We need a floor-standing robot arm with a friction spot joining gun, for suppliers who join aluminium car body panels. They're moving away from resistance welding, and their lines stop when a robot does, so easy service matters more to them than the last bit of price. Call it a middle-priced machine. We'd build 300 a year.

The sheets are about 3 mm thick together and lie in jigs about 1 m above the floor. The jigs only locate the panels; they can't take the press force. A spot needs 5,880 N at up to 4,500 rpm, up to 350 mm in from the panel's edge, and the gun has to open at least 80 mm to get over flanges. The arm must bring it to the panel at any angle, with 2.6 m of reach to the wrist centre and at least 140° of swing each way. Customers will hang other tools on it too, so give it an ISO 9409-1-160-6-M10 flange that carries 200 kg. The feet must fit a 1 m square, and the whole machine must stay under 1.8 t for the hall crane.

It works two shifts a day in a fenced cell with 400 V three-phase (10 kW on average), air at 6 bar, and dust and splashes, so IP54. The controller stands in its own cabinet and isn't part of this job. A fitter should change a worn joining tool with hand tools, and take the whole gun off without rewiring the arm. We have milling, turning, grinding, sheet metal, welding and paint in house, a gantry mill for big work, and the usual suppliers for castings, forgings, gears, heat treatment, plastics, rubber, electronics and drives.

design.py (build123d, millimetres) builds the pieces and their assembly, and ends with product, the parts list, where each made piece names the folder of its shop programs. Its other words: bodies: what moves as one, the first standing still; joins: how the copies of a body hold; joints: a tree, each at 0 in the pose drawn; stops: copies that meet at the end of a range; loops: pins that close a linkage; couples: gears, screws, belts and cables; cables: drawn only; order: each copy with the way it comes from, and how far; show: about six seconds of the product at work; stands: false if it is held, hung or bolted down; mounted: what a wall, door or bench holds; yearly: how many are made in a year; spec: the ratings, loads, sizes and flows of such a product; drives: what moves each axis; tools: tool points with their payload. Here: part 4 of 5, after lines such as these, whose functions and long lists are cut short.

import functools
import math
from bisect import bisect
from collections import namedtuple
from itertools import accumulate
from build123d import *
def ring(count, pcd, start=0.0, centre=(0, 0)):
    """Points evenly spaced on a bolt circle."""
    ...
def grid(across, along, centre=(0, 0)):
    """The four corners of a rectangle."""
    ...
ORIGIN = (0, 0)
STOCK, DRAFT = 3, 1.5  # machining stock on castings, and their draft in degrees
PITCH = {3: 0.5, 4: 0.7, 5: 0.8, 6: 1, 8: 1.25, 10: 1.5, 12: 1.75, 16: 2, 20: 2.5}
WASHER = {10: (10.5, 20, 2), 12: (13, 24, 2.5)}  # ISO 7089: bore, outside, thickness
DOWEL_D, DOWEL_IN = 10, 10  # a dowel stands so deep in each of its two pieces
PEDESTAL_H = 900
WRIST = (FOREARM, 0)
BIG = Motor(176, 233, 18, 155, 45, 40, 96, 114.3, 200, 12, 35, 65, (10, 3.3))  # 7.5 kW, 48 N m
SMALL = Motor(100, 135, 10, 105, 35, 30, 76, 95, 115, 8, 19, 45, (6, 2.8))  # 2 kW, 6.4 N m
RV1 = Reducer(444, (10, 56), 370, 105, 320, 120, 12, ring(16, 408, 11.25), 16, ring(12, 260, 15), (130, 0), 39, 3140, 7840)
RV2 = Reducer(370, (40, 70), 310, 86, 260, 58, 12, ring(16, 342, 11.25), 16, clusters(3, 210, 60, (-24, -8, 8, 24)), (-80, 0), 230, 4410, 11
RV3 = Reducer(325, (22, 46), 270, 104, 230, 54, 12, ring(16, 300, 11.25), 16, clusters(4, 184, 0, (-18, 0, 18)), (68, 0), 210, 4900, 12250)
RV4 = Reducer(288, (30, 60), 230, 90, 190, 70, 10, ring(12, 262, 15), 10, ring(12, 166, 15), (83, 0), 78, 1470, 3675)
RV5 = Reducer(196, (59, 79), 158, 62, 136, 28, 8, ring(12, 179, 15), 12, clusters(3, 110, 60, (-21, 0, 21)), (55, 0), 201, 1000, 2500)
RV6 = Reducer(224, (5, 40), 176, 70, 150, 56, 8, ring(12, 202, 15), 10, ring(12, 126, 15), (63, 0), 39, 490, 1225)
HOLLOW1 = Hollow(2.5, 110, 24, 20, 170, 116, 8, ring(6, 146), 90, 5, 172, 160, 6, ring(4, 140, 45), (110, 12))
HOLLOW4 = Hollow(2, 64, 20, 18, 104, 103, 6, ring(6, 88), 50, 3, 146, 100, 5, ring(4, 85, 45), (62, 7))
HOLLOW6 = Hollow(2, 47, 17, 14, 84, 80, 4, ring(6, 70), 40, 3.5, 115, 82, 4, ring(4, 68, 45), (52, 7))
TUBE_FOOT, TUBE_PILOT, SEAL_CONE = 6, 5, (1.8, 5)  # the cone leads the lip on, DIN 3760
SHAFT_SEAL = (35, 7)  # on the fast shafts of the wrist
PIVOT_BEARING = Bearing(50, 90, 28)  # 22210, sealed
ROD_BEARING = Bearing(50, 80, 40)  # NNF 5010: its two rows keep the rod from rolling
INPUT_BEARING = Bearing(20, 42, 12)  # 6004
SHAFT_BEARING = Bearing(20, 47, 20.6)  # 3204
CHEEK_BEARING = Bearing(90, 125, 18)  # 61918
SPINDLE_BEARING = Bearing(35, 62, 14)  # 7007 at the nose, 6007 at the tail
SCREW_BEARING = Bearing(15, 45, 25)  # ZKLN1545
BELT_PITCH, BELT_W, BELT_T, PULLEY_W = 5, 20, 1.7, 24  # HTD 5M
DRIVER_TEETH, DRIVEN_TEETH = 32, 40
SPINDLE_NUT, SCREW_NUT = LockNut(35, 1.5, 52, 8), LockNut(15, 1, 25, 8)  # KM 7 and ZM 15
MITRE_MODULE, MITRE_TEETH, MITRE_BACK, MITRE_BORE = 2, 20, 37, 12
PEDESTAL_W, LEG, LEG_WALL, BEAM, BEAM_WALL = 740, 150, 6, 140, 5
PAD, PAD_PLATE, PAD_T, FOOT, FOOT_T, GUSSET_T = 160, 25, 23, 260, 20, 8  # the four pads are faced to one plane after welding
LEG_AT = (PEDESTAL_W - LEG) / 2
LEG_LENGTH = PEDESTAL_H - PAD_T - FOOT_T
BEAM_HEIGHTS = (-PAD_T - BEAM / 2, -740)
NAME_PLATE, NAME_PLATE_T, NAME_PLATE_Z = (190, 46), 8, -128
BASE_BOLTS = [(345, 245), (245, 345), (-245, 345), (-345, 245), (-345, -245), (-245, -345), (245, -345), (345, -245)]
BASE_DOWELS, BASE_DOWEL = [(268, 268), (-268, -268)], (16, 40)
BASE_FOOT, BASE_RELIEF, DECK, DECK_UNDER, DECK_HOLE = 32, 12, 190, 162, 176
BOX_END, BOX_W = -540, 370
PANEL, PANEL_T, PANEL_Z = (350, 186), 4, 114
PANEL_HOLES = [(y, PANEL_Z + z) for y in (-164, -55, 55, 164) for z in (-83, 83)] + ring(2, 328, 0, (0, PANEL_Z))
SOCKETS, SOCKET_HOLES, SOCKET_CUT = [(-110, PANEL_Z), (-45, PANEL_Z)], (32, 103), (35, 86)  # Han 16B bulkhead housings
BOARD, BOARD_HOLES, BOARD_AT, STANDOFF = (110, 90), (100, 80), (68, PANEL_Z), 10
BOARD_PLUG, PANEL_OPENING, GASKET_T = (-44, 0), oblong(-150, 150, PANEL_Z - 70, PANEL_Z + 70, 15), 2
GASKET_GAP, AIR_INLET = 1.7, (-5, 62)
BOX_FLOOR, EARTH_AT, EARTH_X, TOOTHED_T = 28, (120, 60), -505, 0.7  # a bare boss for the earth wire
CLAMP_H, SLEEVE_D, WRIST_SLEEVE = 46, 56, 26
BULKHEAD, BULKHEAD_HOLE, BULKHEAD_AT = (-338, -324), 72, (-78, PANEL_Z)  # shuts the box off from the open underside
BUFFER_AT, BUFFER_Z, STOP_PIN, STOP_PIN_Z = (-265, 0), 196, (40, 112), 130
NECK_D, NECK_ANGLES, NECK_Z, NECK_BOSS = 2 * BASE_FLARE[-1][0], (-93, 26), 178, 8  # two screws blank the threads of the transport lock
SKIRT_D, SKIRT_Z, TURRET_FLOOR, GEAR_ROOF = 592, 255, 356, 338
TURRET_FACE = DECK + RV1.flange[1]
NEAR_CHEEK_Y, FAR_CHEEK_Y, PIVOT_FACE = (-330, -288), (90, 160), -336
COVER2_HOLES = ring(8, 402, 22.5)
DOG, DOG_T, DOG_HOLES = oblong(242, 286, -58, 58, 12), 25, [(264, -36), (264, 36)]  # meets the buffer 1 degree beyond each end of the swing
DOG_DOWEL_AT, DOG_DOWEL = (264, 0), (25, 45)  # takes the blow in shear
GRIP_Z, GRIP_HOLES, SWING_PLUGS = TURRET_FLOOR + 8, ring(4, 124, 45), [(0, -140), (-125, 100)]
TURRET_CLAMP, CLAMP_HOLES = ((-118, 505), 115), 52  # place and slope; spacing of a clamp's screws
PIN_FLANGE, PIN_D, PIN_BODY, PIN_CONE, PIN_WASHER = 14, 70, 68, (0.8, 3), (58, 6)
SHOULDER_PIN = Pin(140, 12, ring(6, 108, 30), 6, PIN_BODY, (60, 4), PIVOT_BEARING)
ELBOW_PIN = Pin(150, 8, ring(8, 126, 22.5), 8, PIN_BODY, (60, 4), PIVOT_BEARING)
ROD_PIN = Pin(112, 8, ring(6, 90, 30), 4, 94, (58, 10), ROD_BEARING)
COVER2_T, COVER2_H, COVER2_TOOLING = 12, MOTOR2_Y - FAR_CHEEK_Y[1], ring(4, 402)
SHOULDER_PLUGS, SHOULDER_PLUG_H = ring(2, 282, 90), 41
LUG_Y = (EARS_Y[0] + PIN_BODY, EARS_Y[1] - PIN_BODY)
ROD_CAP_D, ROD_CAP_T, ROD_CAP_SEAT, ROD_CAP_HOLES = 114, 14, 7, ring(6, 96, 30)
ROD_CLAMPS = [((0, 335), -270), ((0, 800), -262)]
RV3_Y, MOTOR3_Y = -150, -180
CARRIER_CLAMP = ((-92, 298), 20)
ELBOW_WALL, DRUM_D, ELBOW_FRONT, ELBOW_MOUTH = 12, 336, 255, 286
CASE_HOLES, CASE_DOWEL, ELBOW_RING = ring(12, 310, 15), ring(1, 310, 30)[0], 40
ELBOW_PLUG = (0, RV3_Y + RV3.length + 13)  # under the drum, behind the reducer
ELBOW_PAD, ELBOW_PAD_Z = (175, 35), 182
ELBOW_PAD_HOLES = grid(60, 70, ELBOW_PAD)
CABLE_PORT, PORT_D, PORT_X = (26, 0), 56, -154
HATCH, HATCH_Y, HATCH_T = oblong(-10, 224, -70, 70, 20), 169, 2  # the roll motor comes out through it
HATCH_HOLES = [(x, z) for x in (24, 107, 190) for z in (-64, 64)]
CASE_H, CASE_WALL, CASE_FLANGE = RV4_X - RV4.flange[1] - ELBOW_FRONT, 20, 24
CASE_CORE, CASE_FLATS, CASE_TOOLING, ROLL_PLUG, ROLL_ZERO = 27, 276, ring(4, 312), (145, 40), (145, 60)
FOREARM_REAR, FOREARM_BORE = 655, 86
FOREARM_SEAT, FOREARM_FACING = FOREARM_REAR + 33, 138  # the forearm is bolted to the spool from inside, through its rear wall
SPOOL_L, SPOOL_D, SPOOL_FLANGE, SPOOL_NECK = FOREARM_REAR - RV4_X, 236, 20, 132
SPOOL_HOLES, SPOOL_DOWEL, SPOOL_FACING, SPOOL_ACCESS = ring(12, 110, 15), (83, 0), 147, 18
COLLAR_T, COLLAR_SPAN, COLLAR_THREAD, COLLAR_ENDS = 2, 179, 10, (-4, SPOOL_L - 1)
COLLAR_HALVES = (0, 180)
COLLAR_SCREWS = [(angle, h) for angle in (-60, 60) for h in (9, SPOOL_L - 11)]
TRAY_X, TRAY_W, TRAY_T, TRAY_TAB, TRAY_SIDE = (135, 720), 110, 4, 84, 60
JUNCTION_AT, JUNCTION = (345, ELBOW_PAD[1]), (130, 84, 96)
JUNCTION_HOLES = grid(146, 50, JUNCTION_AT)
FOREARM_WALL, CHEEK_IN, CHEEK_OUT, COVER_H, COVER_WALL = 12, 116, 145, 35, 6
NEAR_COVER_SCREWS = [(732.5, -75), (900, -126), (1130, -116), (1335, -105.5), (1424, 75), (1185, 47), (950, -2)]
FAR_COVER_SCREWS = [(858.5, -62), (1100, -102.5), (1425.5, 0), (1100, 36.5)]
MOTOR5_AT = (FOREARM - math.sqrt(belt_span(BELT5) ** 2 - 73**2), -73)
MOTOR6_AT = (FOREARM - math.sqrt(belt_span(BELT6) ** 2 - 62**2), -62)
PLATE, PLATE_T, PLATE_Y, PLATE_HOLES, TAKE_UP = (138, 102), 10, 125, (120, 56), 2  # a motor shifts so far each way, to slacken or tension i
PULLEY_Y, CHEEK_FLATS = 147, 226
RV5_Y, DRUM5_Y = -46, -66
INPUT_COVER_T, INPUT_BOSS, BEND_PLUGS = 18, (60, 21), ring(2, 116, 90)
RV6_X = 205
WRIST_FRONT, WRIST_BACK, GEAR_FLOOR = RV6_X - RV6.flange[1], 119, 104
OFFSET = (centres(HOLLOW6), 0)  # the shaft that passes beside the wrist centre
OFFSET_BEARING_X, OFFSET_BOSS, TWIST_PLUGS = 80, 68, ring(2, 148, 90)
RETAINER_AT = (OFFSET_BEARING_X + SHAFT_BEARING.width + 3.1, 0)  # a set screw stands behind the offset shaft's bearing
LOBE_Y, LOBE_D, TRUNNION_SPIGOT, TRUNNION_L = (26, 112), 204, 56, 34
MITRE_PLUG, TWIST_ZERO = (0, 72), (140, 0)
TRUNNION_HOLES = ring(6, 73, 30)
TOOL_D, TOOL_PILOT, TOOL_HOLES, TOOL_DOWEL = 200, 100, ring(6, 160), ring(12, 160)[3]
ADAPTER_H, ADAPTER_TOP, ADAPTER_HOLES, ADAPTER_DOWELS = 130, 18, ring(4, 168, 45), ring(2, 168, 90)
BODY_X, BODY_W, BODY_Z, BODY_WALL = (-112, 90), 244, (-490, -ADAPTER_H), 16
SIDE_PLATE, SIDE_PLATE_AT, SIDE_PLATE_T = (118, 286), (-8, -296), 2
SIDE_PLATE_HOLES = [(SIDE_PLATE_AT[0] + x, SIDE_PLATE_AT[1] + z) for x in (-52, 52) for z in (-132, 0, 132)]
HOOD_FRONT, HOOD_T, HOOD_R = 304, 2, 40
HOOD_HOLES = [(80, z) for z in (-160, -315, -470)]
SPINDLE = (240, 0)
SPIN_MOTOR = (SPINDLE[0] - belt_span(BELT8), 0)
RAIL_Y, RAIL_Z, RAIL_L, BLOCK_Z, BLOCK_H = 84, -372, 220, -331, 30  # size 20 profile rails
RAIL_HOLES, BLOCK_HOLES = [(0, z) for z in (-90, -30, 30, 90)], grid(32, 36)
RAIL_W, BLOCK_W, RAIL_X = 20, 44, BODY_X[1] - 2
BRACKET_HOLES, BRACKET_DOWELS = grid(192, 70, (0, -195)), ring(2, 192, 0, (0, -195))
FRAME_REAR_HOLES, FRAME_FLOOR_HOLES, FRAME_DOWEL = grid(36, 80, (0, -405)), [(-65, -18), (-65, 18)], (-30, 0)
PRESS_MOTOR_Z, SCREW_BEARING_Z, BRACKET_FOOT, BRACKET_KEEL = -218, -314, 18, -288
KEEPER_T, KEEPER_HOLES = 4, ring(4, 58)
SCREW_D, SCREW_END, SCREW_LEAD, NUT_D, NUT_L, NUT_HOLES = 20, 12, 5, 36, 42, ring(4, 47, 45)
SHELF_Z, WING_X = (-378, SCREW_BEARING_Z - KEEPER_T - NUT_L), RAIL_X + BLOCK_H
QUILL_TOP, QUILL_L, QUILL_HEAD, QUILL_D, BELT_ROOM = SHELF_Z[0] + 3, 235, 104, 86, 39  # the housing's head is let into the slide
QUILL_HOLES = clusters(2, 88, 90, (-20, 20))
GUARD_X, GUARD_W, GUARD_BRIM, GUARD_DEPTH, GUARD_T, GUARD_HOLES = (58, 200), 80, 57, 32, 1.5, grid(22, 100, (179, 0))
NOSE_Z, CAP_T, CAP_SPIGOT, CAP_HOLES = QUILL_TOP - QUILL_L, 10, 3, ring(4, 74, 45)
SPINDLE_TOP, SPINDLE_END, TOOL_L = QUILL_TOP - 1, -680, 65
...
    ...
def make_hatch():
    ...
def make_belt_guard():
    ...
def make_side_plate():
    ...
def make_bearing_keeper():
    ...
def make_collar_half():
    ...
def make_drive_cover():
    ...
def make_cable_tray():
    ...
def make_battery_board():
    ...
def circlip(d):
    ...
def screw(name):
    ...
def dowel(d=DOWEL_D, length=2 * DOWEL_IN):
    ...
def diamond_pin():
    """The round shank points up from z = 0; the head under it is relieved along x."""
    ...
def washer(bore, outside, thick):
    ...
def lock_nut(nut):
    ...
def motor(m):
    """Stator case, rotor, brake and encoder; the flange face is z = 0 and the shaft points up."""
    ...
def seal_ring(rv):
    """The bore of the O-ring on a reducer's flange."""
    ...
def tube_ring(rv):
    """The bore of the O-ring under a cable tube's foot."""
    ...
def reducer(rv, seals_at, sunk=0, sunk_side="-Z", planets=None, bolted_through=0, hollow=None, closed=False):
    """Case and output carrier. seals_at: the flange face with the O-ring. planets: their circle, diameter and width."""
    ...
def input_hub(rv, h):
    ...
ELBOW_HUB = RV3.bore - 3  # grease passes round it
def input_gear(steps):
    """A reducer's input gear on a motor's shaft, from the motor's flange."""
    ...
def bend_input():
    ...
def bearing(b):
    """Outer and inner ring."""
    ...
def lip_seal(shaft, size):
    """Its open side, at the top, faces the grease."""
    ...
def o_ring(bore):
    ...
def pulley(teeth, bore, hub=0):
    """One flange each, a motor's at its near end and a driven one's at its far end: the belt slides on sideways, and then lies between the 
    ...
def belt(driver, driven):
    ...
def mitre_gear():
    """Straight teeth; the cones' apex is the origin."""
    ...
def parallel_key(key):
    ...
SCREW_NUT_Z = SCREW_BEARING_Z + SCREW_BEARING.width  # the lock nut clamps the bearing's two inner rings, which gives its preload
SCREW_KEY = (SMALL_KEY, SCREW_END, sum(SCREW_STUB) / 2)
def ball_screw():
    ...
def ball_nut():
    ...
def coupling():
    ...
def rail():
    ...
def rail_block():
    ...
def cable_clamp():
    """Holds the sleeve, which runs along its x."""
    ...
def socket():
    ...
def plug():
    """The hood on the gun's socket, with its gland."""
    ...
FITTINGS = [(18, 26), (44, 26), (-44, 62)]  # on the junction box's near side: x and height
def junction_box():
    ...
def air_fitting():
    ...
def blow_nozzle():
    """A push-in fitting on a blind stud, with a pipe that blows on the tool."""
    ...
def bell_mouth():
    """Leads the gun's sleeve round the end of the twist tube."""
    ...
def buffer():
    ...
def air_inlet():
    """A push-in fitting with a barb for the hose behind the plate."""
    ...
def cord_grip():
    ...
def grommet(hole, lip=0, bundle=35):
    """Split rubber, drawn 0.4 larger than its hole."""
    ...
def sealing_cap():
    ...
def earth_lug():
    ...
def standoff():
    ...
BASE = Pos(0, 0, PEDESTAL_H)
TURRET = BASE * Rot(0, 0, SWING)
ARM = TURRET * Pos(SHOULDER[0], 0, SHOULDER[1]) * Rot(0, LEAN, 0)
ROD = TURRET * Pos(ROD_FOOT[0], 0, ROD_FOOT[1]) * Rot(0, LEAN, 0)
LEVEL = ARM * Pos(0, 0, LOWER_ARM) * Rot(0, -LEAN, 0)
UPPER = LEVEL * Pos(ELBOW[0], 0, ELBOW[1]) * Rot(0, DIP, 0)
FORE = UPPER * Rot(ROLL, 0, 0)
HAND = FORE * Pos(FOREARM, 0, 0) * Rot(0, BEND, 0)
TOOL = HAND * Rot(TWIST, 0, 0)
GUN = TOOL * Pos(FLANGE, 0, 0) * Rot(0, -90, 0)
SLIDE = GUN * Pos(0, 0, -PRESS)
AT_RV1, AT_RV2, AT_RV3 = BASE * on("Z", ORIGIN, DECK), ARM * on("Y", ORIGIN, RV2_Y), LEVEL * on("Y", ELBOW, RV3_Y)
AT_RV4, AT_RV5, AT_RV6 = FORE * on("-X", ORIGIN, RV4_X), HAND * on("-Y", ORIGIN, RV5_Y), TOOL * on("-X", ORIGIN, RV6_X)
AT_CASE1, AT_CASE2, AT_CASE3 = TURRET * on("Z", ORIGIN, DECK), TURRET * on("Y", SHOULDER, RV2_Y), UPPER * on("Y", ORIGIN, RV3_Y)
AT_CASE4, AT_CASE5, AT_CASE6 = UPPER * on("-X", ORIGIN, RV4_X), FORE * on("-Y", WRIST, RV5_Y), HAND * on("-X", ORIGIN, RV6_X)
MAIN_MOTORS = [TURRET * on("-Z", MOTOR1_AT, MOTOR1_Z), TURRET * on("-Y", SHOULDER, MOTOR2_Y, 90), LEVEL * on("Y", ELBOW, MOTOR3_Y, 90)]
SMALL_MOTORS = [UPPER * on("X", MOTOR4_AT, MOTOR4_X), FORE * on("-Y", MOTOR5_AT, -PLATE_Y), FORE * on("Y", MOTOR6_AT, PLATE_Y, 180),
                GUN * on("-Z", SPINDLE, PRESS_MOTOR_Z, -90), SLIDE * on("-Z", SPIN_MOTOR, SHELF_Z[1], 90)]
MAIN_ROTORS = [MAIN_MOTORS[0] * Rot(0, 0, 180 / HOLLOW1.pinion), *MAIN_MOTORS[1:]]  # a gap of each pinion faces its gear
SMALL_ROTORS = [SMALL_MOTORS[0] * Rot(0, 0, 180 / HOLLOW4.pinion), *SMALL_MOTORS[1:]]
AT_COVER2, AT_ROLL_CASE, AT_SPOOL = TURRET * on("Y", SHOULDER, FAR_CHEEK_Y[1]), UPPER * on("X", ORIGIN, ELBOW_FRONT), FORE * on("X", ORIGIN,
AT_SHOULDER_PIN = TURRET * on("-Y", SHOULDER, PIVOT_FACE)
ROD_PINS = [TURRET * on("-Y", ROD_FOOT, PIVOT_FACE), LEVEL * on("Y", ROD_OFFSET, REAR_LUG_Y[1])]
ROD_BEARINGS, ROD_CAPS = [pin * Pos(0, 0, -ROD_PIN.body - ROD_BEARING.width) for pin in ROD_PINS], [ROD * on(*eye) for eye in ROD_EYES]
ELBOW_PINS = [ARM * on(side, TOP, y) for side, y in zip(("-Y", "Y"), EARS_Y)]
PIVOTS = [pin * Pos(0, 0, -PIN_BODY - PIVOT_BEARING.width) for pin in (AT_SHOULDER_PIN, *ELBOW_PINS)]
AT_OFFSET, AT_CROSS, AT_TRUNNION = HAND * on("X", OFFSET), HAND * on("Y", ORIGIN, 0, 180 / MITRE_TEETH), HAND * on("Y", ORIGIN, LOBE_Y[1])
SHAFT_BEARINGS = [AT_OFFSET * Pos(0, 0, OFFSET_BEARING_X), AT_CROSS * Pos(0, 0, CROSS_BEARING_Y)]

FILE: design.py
AT_CHEEK_BEARING = FORE * on("Y", WRIST, CHEEK_OUT - 2 - CHEEK_BEARING.width)
AT_INPUT, AT_INPUT_COVER = AT_CASE5 * Rot(0, 0, 90), AT_CASE5 * Pos(0, 0, RV5.flange[1])  # the pulley's set screw lies between the belt's strands
SHAFT_SEALS = [AT_INPUT_COVER * on("-Z", ORIGIN, INPUT_BOSS[1]), AT_TRUNNION * on("-Z", ORIGIN, TRUNNION_L)]
AT_TOOL_FLANGE = TOOL * on("X", ORIGIN, RV6_X)
AT_PANEL, AT_TRAY = BASE * on("X", ORIGIN, BOX_END - GASKET_GAP - PANEL_T), UPPER * Pos(0, 0, ELBOW_PAD_Z)
AT_BOARD = AT_PANEL * Pos(*BOARD_AT, STANDOFF)
AT_JUNCTION = AT_TRAY * Pos(*JUNCTION_AT, TRAY_T)
AT_SPINDLE, AT_QUILL, AT_SCREW = SLIDE * Pos(*SPINDLE), SLIDE * Pos(*SPINDLE, QUILL_TOP), GUN * Pos(*SPINDLE) * Rot(0, 0, 90)
SPINDLE_BEARINGS, AT_TAIL_BEARING = [AT_QUILL * Pos(0, 0, h) for h in NOSE_BEARINGS], AT_QUILL * Pos(0, 0, SPACER_Z[1])
AT_NOZZLE, AT_GUN_SOCKET = AT_QUILL * on("X", (0, NOZZLE_AT), QUILL_D / 2), GUN * Pos(0, 0, BODY_Z[1])
MOTOR_PLATES = [*SMALL_MOTORS[1:3], SLIDE * on("-Z", SPIN_MOTOR, SHELF_Z[1])]
RAILS, BLOCKS = [[frame * on("X", (y, z), RAIL_X) for y in (-RAIL_Y, RAIL_Y)] for frame, z in ((GUN, RAIL_Z), (SLIDE, BLOCK_Z))]
CLAMPS = [TURRET * on("-Y", TURRET_CLAMP[0], PIVOT_FACE, TURRET_CLAMP[1]), *[ROD * on("-Y", at, y, 90) for at, y in ROD_CLAMPS], LEVEL * on("-Y", CARRIER_CLAMP[0], LUG_Y[0], CARRIER_CLAMP[1])]
GRIPS = [TURRET * Pos(0, 0, GRIP_Z), BASE * on("-X", BULKHEAD_AT, BULKHEAD[0])]
MOTOR_PULLEYS = [p * Pos(0, 0, PULLEY_Y - PLATE_Y) for p in SMALL_ROTORS[1:3]] + [SMALL_ROTORS[4] * Pos(0, 0, SHELF_Z[1] - SPIN_PULLEY_Z)]
WRIST_PULLEYS, MITRES = [AT_INPUT * Pos(0, 0, PULLEY_Y + RV5_Y), AT_CROSS * Pos(0, 0, PULLEY_Y)], [AT_OFFSET, AT_CROSS * Pos(0, 0, OFFSET[0])]
AT_EARTH, AT_AIR_INLET = BASE * on("-X", EARTH_AT, EARTH_X - TOOTHED_T), AT_PANEL * on("-Z", AIR_INLET, 0)
CORNERS = [BASE * Rot(0, 0, 90 * k) for k in range(4)]
HALVES = [AT_SPOOL * Rot(0, 0, turn) for turn in COLLAR_HALVES]


def clocking(frame, at, h=0, shank="Z"):
    """A diamond pin's place: its lands stand across the line to the frame's axis."""
    return frame * Pos(*at, h) * Rot(0, 0, math.degrees(math.atan2(at[1], at[0]))) * on(shank)


# The 10 mm locating pins: the piece that each is pressed into, its body, and the middle of the pin
LOCATORS = {
    "Dowel": [
        ("Gun adapter", "gun", GUN * Pos(*ADAPTER_DOWELS[0], -ADAPTER_H)),
        ("Gun body", "gun", GUN * Pos(*FRAME_DOWEL, BODY_Z[0])),
        ("Press bracket", "gun", GUN * on("X", BRACKET_DOWELS[0], BODY_X[1])),
    ],
    "Diamond pin": [
        ("Tool flange", "gun", clocking(GUN, TOOL_DOWEL)),
        *[(f"{axis} reducer output", owner, clocking(frame, rv.dowel)) for axis, owner, frame, rv in (
            ("Swing", "base", AT_RV1, RV1), ("Shoulder", "lower arm", AT_RV2, RV2), ("Elbow", "carrier", AT_RV3, RV3), ("Roll", "forearm", AT_RV4, RV4), ("Bend", "wrist", AT_RV5, RV5), ("Twist", "gun", AT_RV6, RV6))],
        ("Elbow housing", "elbow", clocking(AT_ROLL_CASE, CASE_DOWEL, shank="-Z")),
        ("Roll spool", "forearm", clocking(AT_SPOOL, SPOOL_DOWEL, SPOOL_L, "-Z")),
        ("Gun adapter", "gun", clocking(GUN, ADAPTER_DOWELS[1], -ADAPTER_H)),
        ("Press bracket", "gun", GUN * on("X", BRACKET_DOWELS[1], BODY_X[1])),
    ],
}
LOCATOR_SEATS = [(f"{kind}-{k}", seat, owner) for kind, pins in LOCATORS.items() for k, (seat, owner, _) in enumerate(pins, 1)]


def at_points(frame, side, points, h):
    return [frame * on(side, p, h) for p in points]


def locking(body, hub, bore, lock, side="Y"):
    return f"ISO4026 M{lock.m}x{lock.length}", body, at_points(hub, side, [(0, lock.at)], sign(side) * (bore / 2 + lock.length))


# Each set of screws: standard and size, the body that it belongs to, and the seats of its heads.
# Cap screws are class 12.9 in iron and steel, and class 10.9 in aluminium, where the heavy ones have washers.
# All but the earth screw go in with medium-strength thread locker, which also seals plugs and through holes in gear rooms.
SCREWS = {
    "Base bolt": ("ISO4762 M20x55", "base", at_points(BASE, "Z", BASE_BOLTS, BASE_FOOT)),
    "Neck screw": ("ISO4762 M12x16", "base", [BASE * radial(a, NECK_Z, NECK_D / 2 + NECK_BOSS) for a in NECK_ANGLES]),
    "Panel screw": ("ISO4762 M6x16", "base", at_points(AT_PANEL, "-Z", PANEL_HOLES, 0)),
    "Socket screw": ("ISO4762 M4x10", "base", at_points(AT_PANEL, "-Z", SOCKET_SCREWS, -5)),
    "Board screw": ("ISO7380 M3x6", "base", at_points(AT_BOARD, "Z", grid(*BOARD_HOLES), 1.6)),
    "Swing output bolt": ("ISO4762 M16x55", "base", at_points(BASE, "-Z", RV1.output_holes, DECK_UNDER)),
    "Swing tube screw": ("ISO4762 M6x16", "base", at_points(AT_RV1, "-Z", HOLLOW1.foot_holes, -TUBE_FOOT)),
    "Swing case bolt": ("ISO4762 M12x55", "turret", at_points(AT_CASE1, "-Z", RV1.case_holes, RV1.flange[0] + 13)),
    "Dog screw": ("ISO4762 M12x45", "turret", at_points(TURRET, "-Z", DOG_HOLES, TURRET_FACE - DOG_T)),
    "Swing gear screw": ("ISO4762 M8x30", "swing gear", at_points(AT_CASE1, "Z", HOLLOW1.hub_holes, HOLLOW1.hub_at + HOLLOW1.width)),
    "Swing motor screw": ("ISO4762 M12x35", "turret", at_points(MAIN_MOTORS[0], "-Z", motor_holes(BIG), -BIG.flange)),
    "Shoulder case bolt": ("ISO4762 M12x45", "turret", at_points(AT_CASE2, "Z", RV2.case_holes, RV2.flange[1] - 13)),
    "Shoulder output bolt": ("ISO4762 M16x100", "lower arm", at_points(AT_RV2, "Z", RV2.output_holes, 69)),
    "Shoulder cover screw": ("ISO4762 M10x30", "turret", at_points(AT_COVER2, "Z", COVER2_HOLES, COVER2_T)),
    "Shoulder motor screw": ("ISO4762 M12x35", "turret", at_points(MAIN_MOTORS[1], "-Z", motor_holes(BIG), -BIG.flange)),
    "Shoulder pin screw": ("ISO4762 M12x30", "turret", at_points(AT_SHOULDER_PIN, "Z", SHOULDER_PIN.holes, PIN_FLANGE - SHOULDER_PIN.sunk)),
    "Foot pin screw": ("ISO4762 M8x30", "turret", at_points(ROD_PINS[0], "Z", ROD_PIN.holes, PIN_FLANGE - ROD_PIN.sunk)),
    "Head pin screw": ("ISO4762 M8x30", "carrier", at_points(ROD_PINS[1], "Z", ROD_PIN.holes, PIN_FLANGE - ROD_PIN.sunk)),
    "Foot washer screw": ("ISO4762 M12x25", "turret", at_points(ROD_BEARINGS[0], "-Z", [ORIGIN], -PIN_WASHER[1])),
    "Head washer screw": ("ISO4762 M12x25", "carrier", at_points(ROD_BEARINGS[1], "-Z", [ORIGIN], -PIN_WASHER[1])),
    "Foot cap screw": ("ISO4762 M6x20", "rod", at_points(ROD_CAPS[0], "Z", ROD_CAP_HOLES, ROD_CAP_SEAT)),
    "Head cap screw": ("ISO4762 M6x20", "rod", at_points(ROD_CAPS[1], "Z", ROD_CAP_HOLES, ROD_CAP_SEAT)),
    "Near pin screw": ("ISO4762 M8x25", "lower arm", at_points(ELBOW_PINS[0], "Z", ELBOW_PIN.holes, PIN_FLANGE - ELBOW_PIN.sunk)),
    "Far pin screw": ("ISO4762 M8x25", "lower arm", at_points(ELBOW_PINS[1], "Z", ELBOW_PIN.holes, PIN_FLANGE - ELBOW_PIN.sunk)),
    "Elbow case bolt": ("ISO4762 M12x50", "elbow", at_points(AT_CASE3, "-Z", RV3.case_holes, RV3.flange[0])),
    "Elbow output bolt": ("ISO4762 M16x40", "carrier", at_points(AT_RV3, "-Z", RV3.output_holes, MOTOR3_Y + 17 - RV3_Y)),
    "Elbow motor screw": ("ISO4762 M12x40", "carrier", at_points(MAIN_MOTORS[2], "-Z", motor_holes(BIG), -BIG.flange)),
    "Roll motor screw": ("ISO4762 M8x22", "elbow", at_points(SMALL_MOTORS[0], "-Z", motor_holes(SMALL), -SMALL.flange)),
    "Gear case screw": ("ISO4762 M10x50", "elbow", at_points(AT_ROLL_CASE, "Z", CASE_HOLES, CASE_FLANGE + WASHER[10][2])),
    "Roll case bolt": ("ISO4762 M10x55", "elbow", at_points(AT_CASE4, "-Z", RV4.case_holes, RV4.flange[0])),
    "Roll gear screw": ("ISO4762 M6x30", "roll gear", at_points(AT_CASE4, "Z", HOLLOW4.hub_holes, HOLLOW4.hub_at + HOLLOW4.width)),
    "Roll tube screw": ("ISO4762 M5x16", "forearm", at_points(AT_RV4, "-Z", HOLLOW4.foot_holes, -TUBE_FOOT)),
    "Roll output bolt": ("ISO4762 M10x35", "forearm", at_points(AT_SPOOL, "Z", RV4.output_holes, SPOOL_FLANGE)),
    "Forearm bolt": ("ISO4762 M12x55", "forearm", at_points(FORE, "X", SPOOL_HOLES, FOREARM_SEAT + WASHER[12][2])),
    "Collar screw": ("ISO7380 M5x10", "forearm", [half * radial(a, h, SPOOL_D / 2 + COLLAR_T) for half in HALVES for a, h in COLLAR_SCREWS]),
    "Tray screw": ("ISO4762 M8x16", "elbow", at_points(AT_TRAY, "Z", ELBOW_PAD_HOLES, TRAY_T)),
    "Junction screw": ("ISO4762 M4x8", "elbow", at_points(AT_TRAY, "Z", JUNCTION_HOLES, TRAY_T + 4)),
    "Bend motor screw": ("ISO4762 M8x20", "forearm", at_points(SMALL_MOTORS[1], "-Z", motor_holes(SMALL), -SMALL.flange)),
    "Twist motor screw": ("ISO4762 M8x20", "forearm", at_points(SMALL_MOTORS[2], "-Z", motor_holes(SMALL), -SMALL.flange)),
    "Bend plate screw": ("ISO4762 M6x20", "forearm", at_points(SMALL_MOTORS[1], "Z", grid(*PLATE_HOLES), PLATE_T)),
    "Twist plate screw": ("ISO4762 M6x20", "forearm", at_points(SMALL_MOTORS[2], "Z", grid(*PLATE_HOLES), PLATE_T)),
    "Bend case bolt": ("ISO4762 M8x45", "forearm", at_points(AT_INPUT_COVER, "Z", RV5.case_holes, 9)),
    "Bend output bolt": ("ISO4762 M12x70", "wrist", at_points(AT_RV5, "Z", RV5.output_holes, 49)),
    "Bend cover screw": ("ISO4762 M5x16", "forearm", at_points(FORE, "-Y", NEAR_COVER_SCREWS, -CHEEK_OUT - 7)),
    "Twist cover screw": ("ISO4762 M5x16", "forearm", at_points(FORE, "Y", FAR_COVER_SCREWS, CHEEK_OUT + 7)),
    "Trunnion screw": ("ISO4762 M6x30", "wrist", at_points(AT_TRUNNION, "Z", TRUNNION_HOLES, 22)),
    "Twist case bolt": ("ISO4762 M8x40", "wrist", at_points(AT_CASE6, "-Z", RV6.case_holes, RV6.flange[0] + 10)),
    "Twist gear screw": ("ISO4762 M4x22", "twist gear", at_points(AT_CASE6, "Z", HOLLOW6.hub_holes, HOLLOW6.hub_at + HOLLOW6.width)),
    "Twist tube screw": ("ISO4762 M4x16", "gun", at_points(AT_RV6, "-Z", HOLLOW6.foot_holes, -TUBE_FOOT)),
    "Flange bolt": ("ISO4762 M10x25", "gun", at_points(AT_TOOL_FLANGE, "Z", RV6.output_holes, 9)),
    "Adapter bolt": ("ISO4762 M10x30", "gun", at_points(GUN, "-Z", TOOL_HOLES, 2 - ADAPTER_TOP)),
    "Body bolt": ("ISO4762 M12x35", "gun", at_points(GUN, "-Z", ADAPTER_HOLES, BODY_Z[1] - BODY_WALL)),
    "Gun socket screw": ("ISO4762 M4x12", "gun", at_points(AT_GUN_SOCKET, "Z", grid(*SOCKET_HOLES), 5)),
    "Frame rear bolt": ("ISO4762 M12x35", "gun", at_points(GUN, "X", FRAME_REAR_HOLES, BODY_X[0] + BODY_WALL)),
    "Frame floor bolt": ("ISO4762 M12x35", "gun", at_points(GUN, "Z", FRAME_FLOOR_HOLES, BODY_Z[0] + BODY_WALL)),
    "Rail screw": ("ISO4762 M5x20", "gun", [p for place in RAILS for p in at_points(place, "Z", RAIL_HOLES, 9)]),
    "Bracket bolt": ("ISO4762 M12x35", "gun", at_points(GUN, "X", BRACKET_HOLES, BODY_X[1] + BRACKET_FOOT)),
    "Keeper screw": ("ISO4762 M4x10", "gun", at_points(AT_SCREW, "-Z", KEEPER_HOLES, SCREW_BEARING_Z - KEEPER_T)),
    "Press motor screw": ("ISO4762 M8x25", "gun", at_points(SMALL_MOTORS[3], "-Z", motor_holes(SMALL), -SMALL.flange)),
    "Near plate screw": ("ISO7380 M4x10", "gun", at_points(GUN, "-Y", SIDE_PLATE_HOLES, -BODY_W / 2 - SIDE_PLATE_T)),
    "Far plate screw": ("ISO7380 M4x10", "gun", at_points(GUN, "Y", SIDE_PLATE_HOLES, BODY_W / 2 + SIDE_PLATE_T)),
    "Near cover screw": ("ISO7380 M5x10", "gun", at_points(GUN, "-Y", HOOD_HOLES, -BODY_W / 2 - HOOD_T)),
    "Far cover screw": ("ISO7380 M5x10", "gun", at_points(GUN, "Y", HOOD_HOLES, BODY_W / 2 + HOOD_T)),
    "Block screw": ("ISO4762 M5x20", "slide", [p for place in BLOCKS for p in at_points(place, "Z", BLOCK_HOLES, BLOCK_H + 14)]),
    "Nut screw": ("ISO4762 M6x20", "slide", at_points(AT_SPINDLE, "Z", NUT_HOLES, SHELF_Z[1] + 10)),
    "Housing screw": ("ISO4762 M8x35", "slide", at_points(AT_SPINDLE, "Z", QUILL_HOLES, SHELF_Z[1])),
    "Spin motor screw": ("ISO4762 M8x18", "slide", at_points(SMALL_MOTORS[4], "-Z", motor_holes(SMALL), -SMALL.flange)),
    "Spin plate screw": ("ISO4762 M6x18", "slide", at_points(MOTOR_PLATES[2], "-Z", grid(*PLATE_HOLES), 0)),
    "Cap screw": ("ISO4762 M5x20", "slide", at_points(AT_QUILL, "-Z", CAP_HOLES, -QUILL_L - CAP_T)),
    "Turret clamp screw": ("ISO4762 M6x16", "turret", at_points(CLAMPS[0], "Z", ring(2, CLAMP_HOLES), 6)),
    "Rod clamp screw": ("ISO4762 M6x16", "rod", [p for place in CLAMPS[1:3] for p in at_points(place, "Z", ring(2, CLAMP_HOLES), 6)]),
    "Carrier clamp screw": ("ISO4762 M6x16", "carrier", at_points(CLAMPS[3], "Z", ring(2, CLAMP_HOLES), 6)),
    "Bulkhead screw": ("ISO4762 M5x16", "base", at_points(GRIPS[1], "Z", GRIP_HOLES, 5)),
    "Earth screw": ("ISO4762 M6x10", "base", [AT_EARTH * Pos(0, 0, 1)]),
    "Grip screw": ("ISO4762 M5x12", "turret", at_points(GRIPS[0], "Z", GRIP_HOLES, 5)),
    "Hatch screw": ("ISO7380 M5x10", "elbow", at_points(UPPER, "Y", HATCH_HOLES, HATCH_Y + HATCH_T)),
    "Guard screw": ("ISO7380 M4x8", "slide", at_points(SLIDE, "-Z", GUARD_HOLES, SHELF_Z[0] - GUARD_T)),
    "Retaining screw": ("ISO4026 M6x12", "wrist", at_points(HAND, "Y", [RETAINER_AT], OFFSET[0] + OFFSET_BOSS / 2 - 0.5)),
    "Swing plug": ("ISO4026 M10x10", "turret", at_points(TURRET, "Z", SWING_PLUGS, TURRET_FLOOR)),
    "Shoulder plug": ("ISO4026 M10x10", "turret", at_points(AT_COVER2, "Z", SHOULDER_PLUGS, SHOULDER_PLUG_H)),
    "Carrier plug": ("ISO4026 M10x10", "carrier", [LEVEL * AT_CUP_PLUG]),
    "Elbow plug": ("ISO4026 M10x10", "elbow", at_points(UPPER, "-Z", [ELBOW_PLUG], -DRUM_D / 2)),
    "Roll plug": ("ISO4026 M10x10", "elbow", [AT_ROLL_CASE * radial(turn, *ROLL_PLUG[::-1]) for turn in (90, 270)]),
    "Bend plug": ("ISO4026 M10x10", "forearm", at_points(AT_INPUT_COVER, "Z", BEND_PLUGS, INPUT_COVER_T)),
    "Twist plug": ("ISO4026 M10x10", "wrist", at_points(HAND, "-X", TWIST_PLUGS, WRIST_BACK)),
    "Mitre plug": ("ISO4026 M10x10", "wrist", [HAND * on(side, MITRE_PLUG, sign(side) * LOBE_D / 2) for side in ("-Z", "Z")]),
    "Swing set screw": locking("swing rotor", MAIN_ROTORS[0], BIG.shaft, MAIN_LOCK),
    "Shoulder set screw": locking("shoulder rotor", MAIN_ROTORS[1], BIG.shaft, MAIN_LOCK),
    "Elbow set screw": locking("elbow rotor", MAIN_ROTORS[2], BIG.shaft, MAIN_LOCK),
    "Roll set screw": locking("roll rotor", SMALL_ROTORS[0], SMALL.shaft, ROLL_LOCK),
    "Bend set screw": locking("bend rotor", MOTOR_PULLEYS[0], SMALL.shaft, PULLEY_LOCK),
    "Twist set screw": locking("twist rotor", MOTOR_PULLEYS[1], SMALL.shaft, PULLEY_LOCK),
    "Spin set screw": locking("spin rotor", MOTOR_PULLEYS[2], SMALL.shaft, PULLEY_LOCK),
    "Input set screw": locking("bend input", WRIST_PULLEYS[0], INPUT_BEARING.bore, PULLEY_LOCK),
    "Cross set screw": locking("cross shaft", WRIST_PULLEYS[1], SHAFT_BEARING.bore, PULLEY_LOCK),
    "Offset mitre screw": locking("offset shaft", MITRES[0], MITRE_BORE, MITRE_LOCK),
    "Cross mitre screw": locking("cross shaft", MITRES[1], MITRE_BORE, MITRE_LOCK),
    "Lower coupling screw": locking("press rotor", AT_SCREW, *COUPLING_LOCKS[0], "-Y"),
    "Upper coupling screw": locking("press rotor", AT_SCREW, *COUPLING_LOCKS[1], "-Y"),
}


def copies(places, piece):
    return [piece.moved(place) for place in places]


def screws(name):
    return copies(SCREWS[name][2], screw(SCREWS[name][0]))


if __name__ == "__main__":
    case1, output1 = reducer(RV1, RV1.flange[1], sunk=13, hollow=HOLLOW1)
    case2, output2 = reducer(RV2, RV2.flange[0], sunk=13, sunk_side="Z", planets=(156, 98, 16), bolted_through=69)
    case3, output3 = reducer(RV3, RV3.flange[1], planets=(124, 92, 16), closed=True)
    case4, output4 = reducer(RV4, RV4.flange[1], hollow=HOLLOW4)
    case5, output5 = reducer(RV5, RV5.flange[0], planets=(76, 49, 12), bolted_through=49)
    case6, output6 = reducer(RV6, RV6.flange[1], sunk=10, hollow=HOLLOW6)
    outer, inner = 0, 1
    assembly = Compound(children=[
        *copies([c * Pos(LEG_AT, LEG_AT, -PEDESTAL_H) for c in CORNERS], make_foot_plate()),  # Foot plate
        *copies([c * Pos(LEG_AT, LEG_AT, -PAD_T - LEG_LENGTH / 2) for c in CORNERS], make_leg()),  # Leg
        *copies([c * on("X", ((PEDESTAL_W - BEAM) / 2, z)) for z in BEAM_HEIGHTS for c in CORNERS], make_beam()),  # Beam
        *copies([c * Pos(PAD_AT, PAD_AT, -PAD_T) for c in CORNERS], make_top_pad()),  # Top pad
        *copies([c * on("-Y", ORIGIN, y) for y in (-PEDESTAL_W / 2, PEDESTAL_W / 2 + GUSSET_T) for c in CORNERS], make_gusset()),  # Gusset
        BASE * on("-Y", (0, NAME_PLATE_Z), -PEDESTAL_W / 2) * make_name_plate(),  # Name plate-1
        BASE * make_base(),  # Base-1
        *copies(at_points(BASE, "Z", BASE_DOWELS, -BASE_DOWEL[1] / 2), dowel(*BASE_DOWEL)),  # Base dowel
        BASE * Pos(*BUFFER_AT, BUFFER_Z) * buffer(),  # Buffer-1
        BASE * Pos(*BUFFER_AT, STOP_PIN_Z) * make_stop_pin(),  # Stop pin-1
        AT_EARTH * Pos(0, 0, -TOOTHED_T) * washer(6.4, 11, TOOTHED_T),  # Earth washer-1
        AT_EARTH * earth_lug(),  # Earth lug-1
        AT_AIR_INLET * air_inlet(),  # Air inlet-1
        AT_PANEL * Pos(0, 0, PANEL_T + (GASKET_GAP - GASKET_T) / 2) * make_panel_gasket(),  # Panel gasket-1
        AT_PANEL * make_connector_plate(),  # Connector plate-1
        *copies(at_points(AT_PANEL, "-Z", SOCKETS, 0), socket()),  # Socket
        *copies(at_points(AT_PANEL, "Z", STANDOFFS, 0), standoff()),  # Standoff
        AT_BOARD * make_battery_board(),  # Battery board-1
        AT_CASE1 * case1,  # Swing reducer case-1
        AT_RV1 * output1,  # Swing reducer output-1
        AT_CASE1 * input_hub(RV1, HOLLOW1),  # Swing reducer input-1
        AT_CASE1 * Pos(0, 0, RV1.flange[1] - 0.5) * o_ring(seal_ring(RV1)),  # Swing O ring-1
        AT_CASE1 * Pos(0, 0, HOLLOW1.hub_at) * make_swing_gear(),  # Swing gear-1
        MAIN_ROTORS[0] * make_swing_pinion(),  # Swing pinion-1
        AT_RV1 * make_swing_tube(),  # Swing tube-1
        AT_RV1 * Pos(0, 0, 0.5) * o_ring(tube_ring(RV1)),  # Swing tube ring-1
        *copies(GRIPS, cord_grip()),  # Cord grip
        TURRET * on("-Z", ORIGIN, GEAR_ROOF + 18) * lip_seal(HOLLOW1.tube, HOLLOW1.seal),  # Swing seal-1
        TURRET * make_turret(),  # Turret-1
        TURRET * Pos(0, 0, TURRET_FACE - DOG_T) * make_stop_dog(),  # Stop dog-1
        TURRET * Pos(*DOG_DOWEL_AT, TURRET_FACE - DOG_DOWEL[1] / 2) * dowel(*DOG_DOWEL),  # Dog dowel-1
        *copies(MAIN_MOTORS, motor(BIG)[0]),  # Main motor
        *copies(MAIN_ROTORS, motor(BIG)[1]),  # Main rotor
        *copies(MAIN_MOTORS, motor(BIG)[2]),  # Main brake
        *copies(MAIN_MOTORS, motor(BIG)[3]),  # Main encoder
        AT_CASE2 * case2,  # Shoulder reducer case-1
        AT_RV2 * output2,  # Shoulder reducer output-1
        MAIN_ROTORS[1] * input_gear([(56, 8, 42), (RV2.bore - 0.1, 42, 76)]),  # Shoulder reducer input-1
        AT_CASE2 * Pos(0, 0, RV2.flange[0] + 0.5) * o_ring(seal_ring(RV2)),  # Shoulder O ring-1
        AT_RV2 * sealing_cap(),  # Sealing cap-1
        AT_COVER2 * make_shoulder_cover(),  # Shoulder cover-1
        ARM * make_lower_arm(),  # Lower arm-1
        AT_SHOULDER_PIN * make_shoulder_pin(),  # Shoulder pin-1
        *copies(ELBOW_PINS, make_elbow_pin()),  # Elbow pin
        *copies(ROD_PINS, make_rod_pin()),  # Rod pin
        *copies(PIVOTS, bearing(PIVOT_BEARING)[outer]),  # Pivot bearing outer
        *copies(PIVOTS, bearing(PIVOT_BEARING)[inner]),  # Pivot bearing inner
        *copies(ROD_BEARINGS, bearing(ROD_BEARING)[outer]),  # Rod bearing outer
        *copies(ROD_BEARINGS, bearing(ROD_BEARING)[inner]),  # Rod bearing inner
        *copies([p * Pos(0, 0, -PIN_WASHER[1]) for p in ROD_BEARINGS], make_pin_washer()),  # Pin washer
        *copies(ROD_CAPS, make_rod_cap()),  # Rod cap
        ROD * make_link_rod(),  # Link rod-1
        LEVEL * make_elbow_carrier(),  # Elbow carrier-1
        *copies(CLAMPS, cable_clamp()),  # Cable clamp
        AT_CASE3 * case3,  # Elbow reducer case-1
        AT_RV3 * output3,  # Elbow reducer output-1
        MAIN_ROTORS[2] * input_gear([(ELBOW_HUB, 8, 76), (31, 76, RV3_Y - MOTOR3_Y + RV3.length + 18.5)]),  # Elbow reducer input-1
        AT_CASE3 * Pos(0, 0, RV3.flange[1] - 0.5) * o_ring(seal_ring(RV3)),  # Elbow O ring-1
        UPPER * make_elbow_housing(),  # Elbow housing-1
        UPPER * on("-Y", ORIGIN, HATCH_Y + HATCH_T) * make_hatch(),  # Hatch-1
        UPPER * on("-X", CABLE_PORT, PORT_X) * grommet(PORT_D, 5),  # Elbow grommet-1
        AT_TRAY * make_cable_tray(),  # Cable tray-1
        AT_JUNCTION * junction_box(),  # Junction box-1
        *copies(at_points(AT_JUNCTION, "-Y", FITTINGS, -JUNCTION[1] / 2), air_fitting()),  # Air fitting
        AT_ROLL_CASE * make_roll_case(),  # Roll case-1
        *copies(at_points(AT_ROLL_CASE, "Z", CASE_HOLES, CASE_FLANGE), washer(*WASHER[10])),  # Gear case washer
        *copies(SMALL_MOTORS, motor(SMALL)[0]),  # Small motor
        *copies(SMALL_ROTORS, motor(SMALL)[1]),  # Small rotor
        *copies(SMALL_MOTORS, motor(SMALL)[2]),  # Small brake
        *copies(SMALL_MOTORS, motor(SMALL)[3]),  # Small encoder
        SMALL_ROTORS[0] * make_roll_pinion(),  # Roll pinion-1
        AT_CASE4 * Pos(0, 0, HOLLOW4.hub_at) * make_roll_gear(),  # Roll gear-1
        AT_CASE4 * case4,  # Roll reducer case-1
        AT_RV4 * output4,  # Roll reducer output-1
        AT_CASE4 * input_hub(RV4, HOLLOW4),  # Roll reducer input-1
        AT_CASE4 * Pos(0, 0, RV4.flange[1] - 0.5) * o_ring(seal_ring(RV4)),  # Roll O ring-1
        AT_RV4 * make_roll_tube(),  # Roll tube-1
        AT_RV4 * Pos(0, 0, 0.5) * o_ring(tube_ring(RV4)),  # Roll tube ring-1
        AT_ROLL_CASE * Pos(0, 0, CASE_WALL - HOLLOW4.seal[1]) * lip_seal(HOLLOW4.tube, HOLLOW4.seal),  # Roll seal-1
        AT_SPOOL * make_roll_spool(),  # Roll spool-1

        *copies(HALVES, make_collar_half()),  # Collar half
        FORE * make_forearm(),  # Forearm-1
        *copies(at_points(FORE, "X", SPOOL_HOLES, FOREARM_SEAT), washer(*WASHER[12])),  # Forearm washer
        FORE * on("-X", ORIGIN, FOREARM_REAR + 10) * grommet(FOREARM_BORE - 2 * STOCK),  # Forearm grommet-1
        *copies(MOTOR_PLATES, make_motor_plate()),  # Motor plate
        *copies(MOTOR_PULLEYS, pulley(DRIVER_TEETH, SMALL.shaft)),  # Motor pulley
        *copies(WRIST_PULLEYS, pulley(DRIVEN_TEETH, SHAFT_BEARING.bore)),  # Wrist pulley
        FORE * on("-Y", ORIGIN, -PULLEY_Y) * belt(MOTOR5_AT, WRIST),  # Bend belt-1
        FORE * on("-Y", ORIGIN, PULLEY_Y + PULLEY_W) * belt(MOTOR6_AT, WRIST),  # Twist belt-1
        FORE * on("-Y", ORIGIN, -CHEEK_OUT) * make_bend_cover(),  # Bend cover-1
        FORE * on("Y", ORIGIN, CHEEK_OUT) * make_twist_cover(),  # Twist cover-1
        AT_CASE5 * case5,  # Bend reducer case-1
        AT_RV5 * output5,  # Bend reducer output-1
        AT_INPUT * bend_input(),  # Bend reducer input-1
        AT_CASE5 * Pos(0, 0, RV5.flange[0] + 0.5) * o_ring(seal_ring(RV5)),  # Bend O ring-1
        AT_INPUT_COVER * make_input_cover(),  # Input cover-1
        AT_INPUT_COVER * bearing(INPUT_BEARING)[outer],  # Input bearing outer-1
        AT_INPUT_COVER * bearing(INPUT_BEARING)[inner],  # Input bearing inner-1
        *copies(SHAFT_SEALS, lip_seal(SHAFT_BEARING.bore, SHAFT_SEAL)),  # Shaft seal
        HAND * make_wrist_body(),  # Wrist body-1
        AT_TRUNNION * make_trunnion(),  # Trunnion-1
        AT_CHEEK_BEARING * bearing(CHEEK_BEARING)[outer],  # Cheek bearing outer-1
        AT_CHEEK_BEARING * bearing(CHEEK_BEARING)[inner],  # Cheek bearing inner-1
        AT_OFFSET * make_offset_shaft(),  # Offset shaft-1
        AT_OFFSET * on("-Z", ORIGIN, OFFSET_BEARING_X) * circlip(OFFSET_CLIP[0]),  # Offset circlip-1
        AT_CROSS * make_cross_shaft(),  # Cross shaft-1
        *copies(SHAFT_BEARINGS, bearing(SHAFT_BEARING)[outer]),  # Shaft bearing outer
        *copies(SHAFT_BEARINGS, bearing(SHAFT_BEARING)[inner]),  # Shaft bearing inner
        *copies(MITRES, mitre_gear()),  # Mitre gear
        *copies([AT_OFFSET * key_place(*OFFSET_KEYS[0]), AT_CROSS * key_place(*CROSS_KEYS[0]), AT_SCREW * key_place(*SCREW_KEY)], parallel_key(SMALL_KEY)),  # Small key
        *copies([AT_CROSS * key_place(*CROSS_KEYS[1]), AT_SPINDLE * key_place(*SPINDLE_KEYS[0]), AT_INPUT * key_place(*INPUT_KEY)], parallel_key(LARGE_KEY)),  # Pulley key
        AT_CASE6 * Pos(0, 0, HOLLOW6.hub_at) * make_twist_gear(),  # Twist gear-1
        AT_CASE6 * case6,  # Twist reducer case-1
        AT_RV6 * output6,  # Twist reducer output-1
        AT_CASE6 * input_hub(RV6, HOLLOW6),  # Twist reducer input-1
        AT_CASE6 * Pos(0, 0, RV6.flange[1] - 0.5) * o_ring(seal_ring(RV6)),  # Twist O ring-1
        AT_RV6 * make_twist_tube(),  # Twist tube-1
        AT_RV6 * Pos(0, 0, HOLLOW6.tube_length) * bell_mouth(),  # Bell mouth-1
        AT_RV6 * Pos(0, 0, 0.5) * o_ring(tube_ring(RV6)),  # Twist tube ring-1
        HAND * on("X", ORIGIN, GEAR_FLOOR - HOLLOW6.seal[1]) * lip_seal(HOLLOW6.tube, HOLLOW6.seal),  # Twist seal-1
        AT_TOOL_FLANGE * make_tool_flange(),  # Tool flange-1
        *copies([place * Pos(0, 0, -DOWEL_IN) for _, _, place in LOCATORS["Dowel"]], dowel()),  # Dowel
        *copies([place for _, _, place in LOCATORS["Diamond pin"]], diamond_pin()),  # Diamond pin
        GUN * make_gun_adapter(),  # Gun adapter-1
        GUN * on("-Z", ORIGIN, -ADAPTER_TOP) * grommet(76, 4, WRIST_SLEEVE + 1),  # Gun grommet-1
        GUN * make_gun_body(),  # Gun body-1
        AT_GUN_SOCKET * socket(),  # Gun socket-1
        AT_GUN_SOCKET * plug(),  # Gun plug-1
        *copies([GUN * on("-Y", ORIGIN, y) for y in (-BODY_W / 2, BODY_W / 2 + SIDE_PLATE_T)], make_side_plate()),  # Side plate
        GUN * make_drive_cover(),  # Drive cover-1
        GUN * make_c_frame(),  # C frame-1
        GUN * on("-Z", SPINDLE, ANVIL_SEAT) * make_anvil(),  # Anvil-1
        *copies(RAILS, rail()),  # Rail
        *copies(BLOCKS, rail_block()),  # Rail block
        GUN * make_press_bracket(),  # Press bracket-1
        AT_SCREW * Pos(0, 0, SCREW_BEARING_Z) * bearing(SCREW_BEARING)[outer],  # Screw bearing outer-1
        AT_SCREW * Pos(0, 0, SCREW_BEARING_Z) * bearing(SCREW_BEARING)[inner],  # Screw bearing inner-1
        AT_SCREW * Pos(0, 0, SCREW_BEARING_Z - KEEPER_T) * make_bearing_keeper(),  # Bearing keeper-1
        AT_SCREW * coupling(),  # Coupling-1
        AT_SCREW * ball_screw(),  # Ball screw-1
        AT_SCREW * Pos(0, 0, SCREW_NUT_Z) * lock_nut(SCREW_NUT),  # Screw nut-1
        AT_SPINDLE * Pos(0, 0, SHELF_Z[1]) * ball_nut(),  # Ball nut-1
        SLIDE * make_slide(),  # Slide-1
        AT_QUILL * make_spindle_housing(),  # Spindle housing-1
        *copies(SPINDLE_BEARINGS, bearing(SPINDLE_BEARING)[outer]),  # Spindle bearing outer
        *copies(SPINDLE_BEARINGS, bearing(SPINDLE_BEARING)[inner]),  # Spindle bearing inner
        AT_QUILL * make_spindle_spacer(),  # Spindle spacer-1
        AT_TAIL_BEARING * bearing(SPINDLE_BEARING)[outer],  # Tail bearing outer-1
        AT_TAIL_BEARING * bearing(SPINDLE_BEARING)[inner],  # Tail bearing inner-1
        AT_NOZZLE * blow_nozzle(),  # Blow nozzle-1
        AT_QUILL * Pos(0, 0, -QUILL_L) * make_nose_cap(),  # Nose cap-1
        AT_SPINDLE * make_spindle(),  # Spindle-1
        AT_SPINDLE * Pos(0, 0, SPIN_PULLEY_Z) * lock_nut(SPINDLE_NUT),  # Spindle nut-1
        AT_SPINDLE * on("-Z", ORIGIN, SPIN_PULLEY_Z) * pulley(DRIVEN_TEETH, SPINDLE_BEARING.bore, 6),  # Spindle pulley-1
        SLIDE * Pos(0, 0, SPIN_PULLEY_Z - PULLEY_W) * belt(SPIN_MOTOR, SPINDLE),  # Spin belt-1
        SLIDE * make_belt_guard(),  # Belt guard-1
        AT_SPINDLE * Pos(0, 0, SPINDLE_END) * make_stir_tool(),  # Stir tool-1
        *screws("Base bolt"),  # Base bolt
        *screws("Neck screw"),  # Neck screw
        *screws("Panel screw"),  # Panel screw
        *screws("Socket screw"),  # Socket screw
        *screws("Board screw"),  # Board screw
        *screws("Swing output bolt"),  # Swing output bolt
        *screws("Swing tube screw"),  # Swing tube screw
        *screws("Swing case bolt"),  # Swing case bolt
        *screws("Dog screw"),  # Dog screw
        *screws("Swing gear screw"),  # Swing gear screw
        *screws("Swing motor screw"),  # Swing motor screw
        *screws("Shoulder case bolt"),  # Shoulder case bolt
        *screws("Shoulder output bolt"),  # Shoulder output bolt
        *screws("Shoulder cover screw"),  # Shoulder cover screw
        *screws("Shoulder motor screw"),  # Shoulder motor screw
        *screws("Shoulder pin screw"),  # Shoulder pin screw
        *screws("Foot pin screw"),  # Foot pin screw
        *screws("Head pin screw"),  # Head pin screw
        *screws("Foot washer screw"),  # Foot washer screw
        *screws("Head washer screw"),  # Head washer screw
        *screws("Foot cap screw"),  # Foot cap screw
        *screws("Head cap screw"),  # Head cap screw
        *screws("Near pin screw"),  # Near pin screw
        *screws("Far pin screw"),  # Far pin screw
        *screws("Elbow case bolt"),  # Elbow case bolt
        *screws("Elbow output bolt"),  # Elbow output bolt
        *screws("Elbow motor screw"),  # Elbow motor screw
        *screws("Roll motor screw"),  # Roll motor screw
        *screws("Gear case screw"),  # Gear case screw
        *screws("Roll case bolt"),  # Roll case bolt
        *screws("Roll gear screw"),  # Roll gear screw
        *screws("Roll tube screw"),  # Roll tube screw
        *screws("Roll output bolt"),  # Roll output bolt
        *screws("Forearm bolt"),  # Forearm bolt
        *screws("Collar screw"),  # Collar screw
        *screws("Tray screw"),  # Tray screw
        *screws("Junction screw"),  # Junction screw
        *screws("Bend motor screw"),  # Bend motor screw
        *screws("Twist motor screw"),  # Twist motor screw
        *screws("Bend plate screw"),  # Bend plate screw
        *screws("Twist plate screw"),  # Twist plate screw
        *screws("Bend case bolt"),  # Bend case bolt
        *screws("Bend output bolt"),  # Bend output bolt
        *screws("Bend cover screw"),  # Bend cover screw
        *screws("Twist cover screw"),  # Twist cover screw
        *screws("Trunnion screw"),  # Trunnion screw
        *screws("Twist case bolt"),  # Twist case bolt
        *screws("Twist gear screw"),  # Twist gear screw
        *screws("Twist tube screw"),  # Twist tube screw
        *screws("Flange bolt"),  # Flange bolt
        *screws("Adapter bolt"),  # Adapter bolt
        *screws("Body bolt"),  # Body bolt
        *screws("Gun socket screw"),  # Gun socket screw
        *screws("Frame rear bolt"),  # Frame rear bolt
        *screws("Frame floor bolt"),  # Frame floor bolt
        *screws("Rail screw"),  # Rail screw
        *screws("Bracket bolt"),  # Bracket bolt
        *screws("Keeper screw"),  # Keeper screw
        *screws("Press motor screw"),  # Press motor screw
        *screws("Near plate screw"),  # Near plate screw
        *screws("Far plate screw"),  # Far plate screw
        *screws("Near cover screw"),  # Near cover screw
        *screws("Far cover screw"),  # Far cover screw
        *screws("Block screw"),  # Block screw
        *screws("Nut screw"),  # Nut screw
        *screws("Housing screw"),  # Housing screw
        *screws("Spin motor screw"),  # Spin motor screw
        *screws("Spin plate screw"),  # Spin plate screw
        *screws("Cap screw"),  # Cap screw
        *screws("Turret clamp screw"),  # Turret clamp screw
        *screws("Rod clamp screw"),  # Rod clamp screw
        *screws("Carrier clamp screw"),  # Carrier clamp screw
        *screws("Bulkhead screw"),  # Bulkhead screw
        *screws("Earth screw"),  # Earth screw
        *screws("Grip screw"),  # Grip screw
        *screws("Hatch screw"),  # Hatch screw
        *screws("Guard screw"),  # Guard screw
        *screws("Retaining screw"),  # Retaining screw
        *screws("Swing plug"),  # Swing plug
        *screws("Shoulder plug"),  # Shoulder plug
        *screws("Carrier plug"),  # Carrier plug
        *screws("Elbow plug"),  # Elbow plug
        *screws("Roll plug"),  # Roll plug
        *screws("Bend plug"),  # Bend plug
        *screws("Twist plug"),  # Twist plug
        *screws("Mitre plug"),  # Mitre plug
        *screws("Swing set screw"),  # Swing set screw
        *screws("Shoulder set screw"),  # Shoulder set screw
        *screws("Elbow set screw"),  # Elbow set screw
        *screws("Roll set screw"),  # Roll set screw
        *screws("Bend set screw"),  # Bend set screw
        *screws("Twist set screw"),  # Twist set screw
        *screws("Spin set screw"),  # Spin set screw
        *screws("Input set screw"),  # Input set screw
        *screws("Cross set screw"),  # Cross set screw
        *screws("Offset mitre screw"),  # Offset mitre screw
        *screws("Cross mitre screw"),  # Cross mitre screw
        *screws("Lower coupling screw"),  # Lower coupling screw
        *screws("Upper coupling screw"),  # Upper coupling screw
    ])


# ================================================================ the product
def point(frame, *p):
    return [round(v, 3) for v in (frame * Pos(*p)).position]


def way(frame, *p):
    return [round(v, 6) for v in ((frame * Pos(*p)).position - frame.position).normalized()]


def named(*names):
    """Copies by name: "Leg-2" is one, ("Leg", 4) the first four, ("Leg", 2, 3) those from 2 to 3, "Base" the only one, and a set of screws all of its copies."""
    out = []
    for name in names:
        if isinstance(name, tuple):
            out += [f"{name[0]}-{k}" for k in range(name[1] if len(name) > 2 else 1, name[-1] + 1)]
        else:
            out += named((name, len(SCREWS[name][2]))) if name in SCREWS else [name if name[-1].isdigit() else f"{name}-1"]
    return out


def tapped(points, m, h0, h1):
    return [{"male": False, "d": m, "pitch": PITCH[m], "from": [*p, h0], "to": [*p, h1]} for p in points]


def locked(bore, lock, outside, way=1):
    """The thread of a bought hub's set screw."""
    return [{"male": False, "d": lock.m, "pitch": PITCH[lock.m], "from": [0, way * outside / 2, lock.at], "to": [0, way * bore / 2, lock.at]}]


def thread(male, m, pitch, h0, h1):
    return [{"male": male, "d": m, "pitch": pitch, "from": [0, 0, h0], "to": [0, 0, h1]}]


def stud(m, length):
    return thread(True, m, PITCH[m], 0, length)


def dowels_in(piece):
    return [pin for pin, seat, _ in LOCATOR_SEATS if seat == piece]


CREAM, BLACK, STEEL, DARK = "#d9d6bd paint", "#17181c paint", "steel", "blackened steel"
IRON, CAST_AL, MILD, ALLOY, GEAR_STEEL = "ductile iron", "aluminium A356", "mild steel S235", "alloy steel 42CrMo4", "case-hardening steel 16MnCr5"
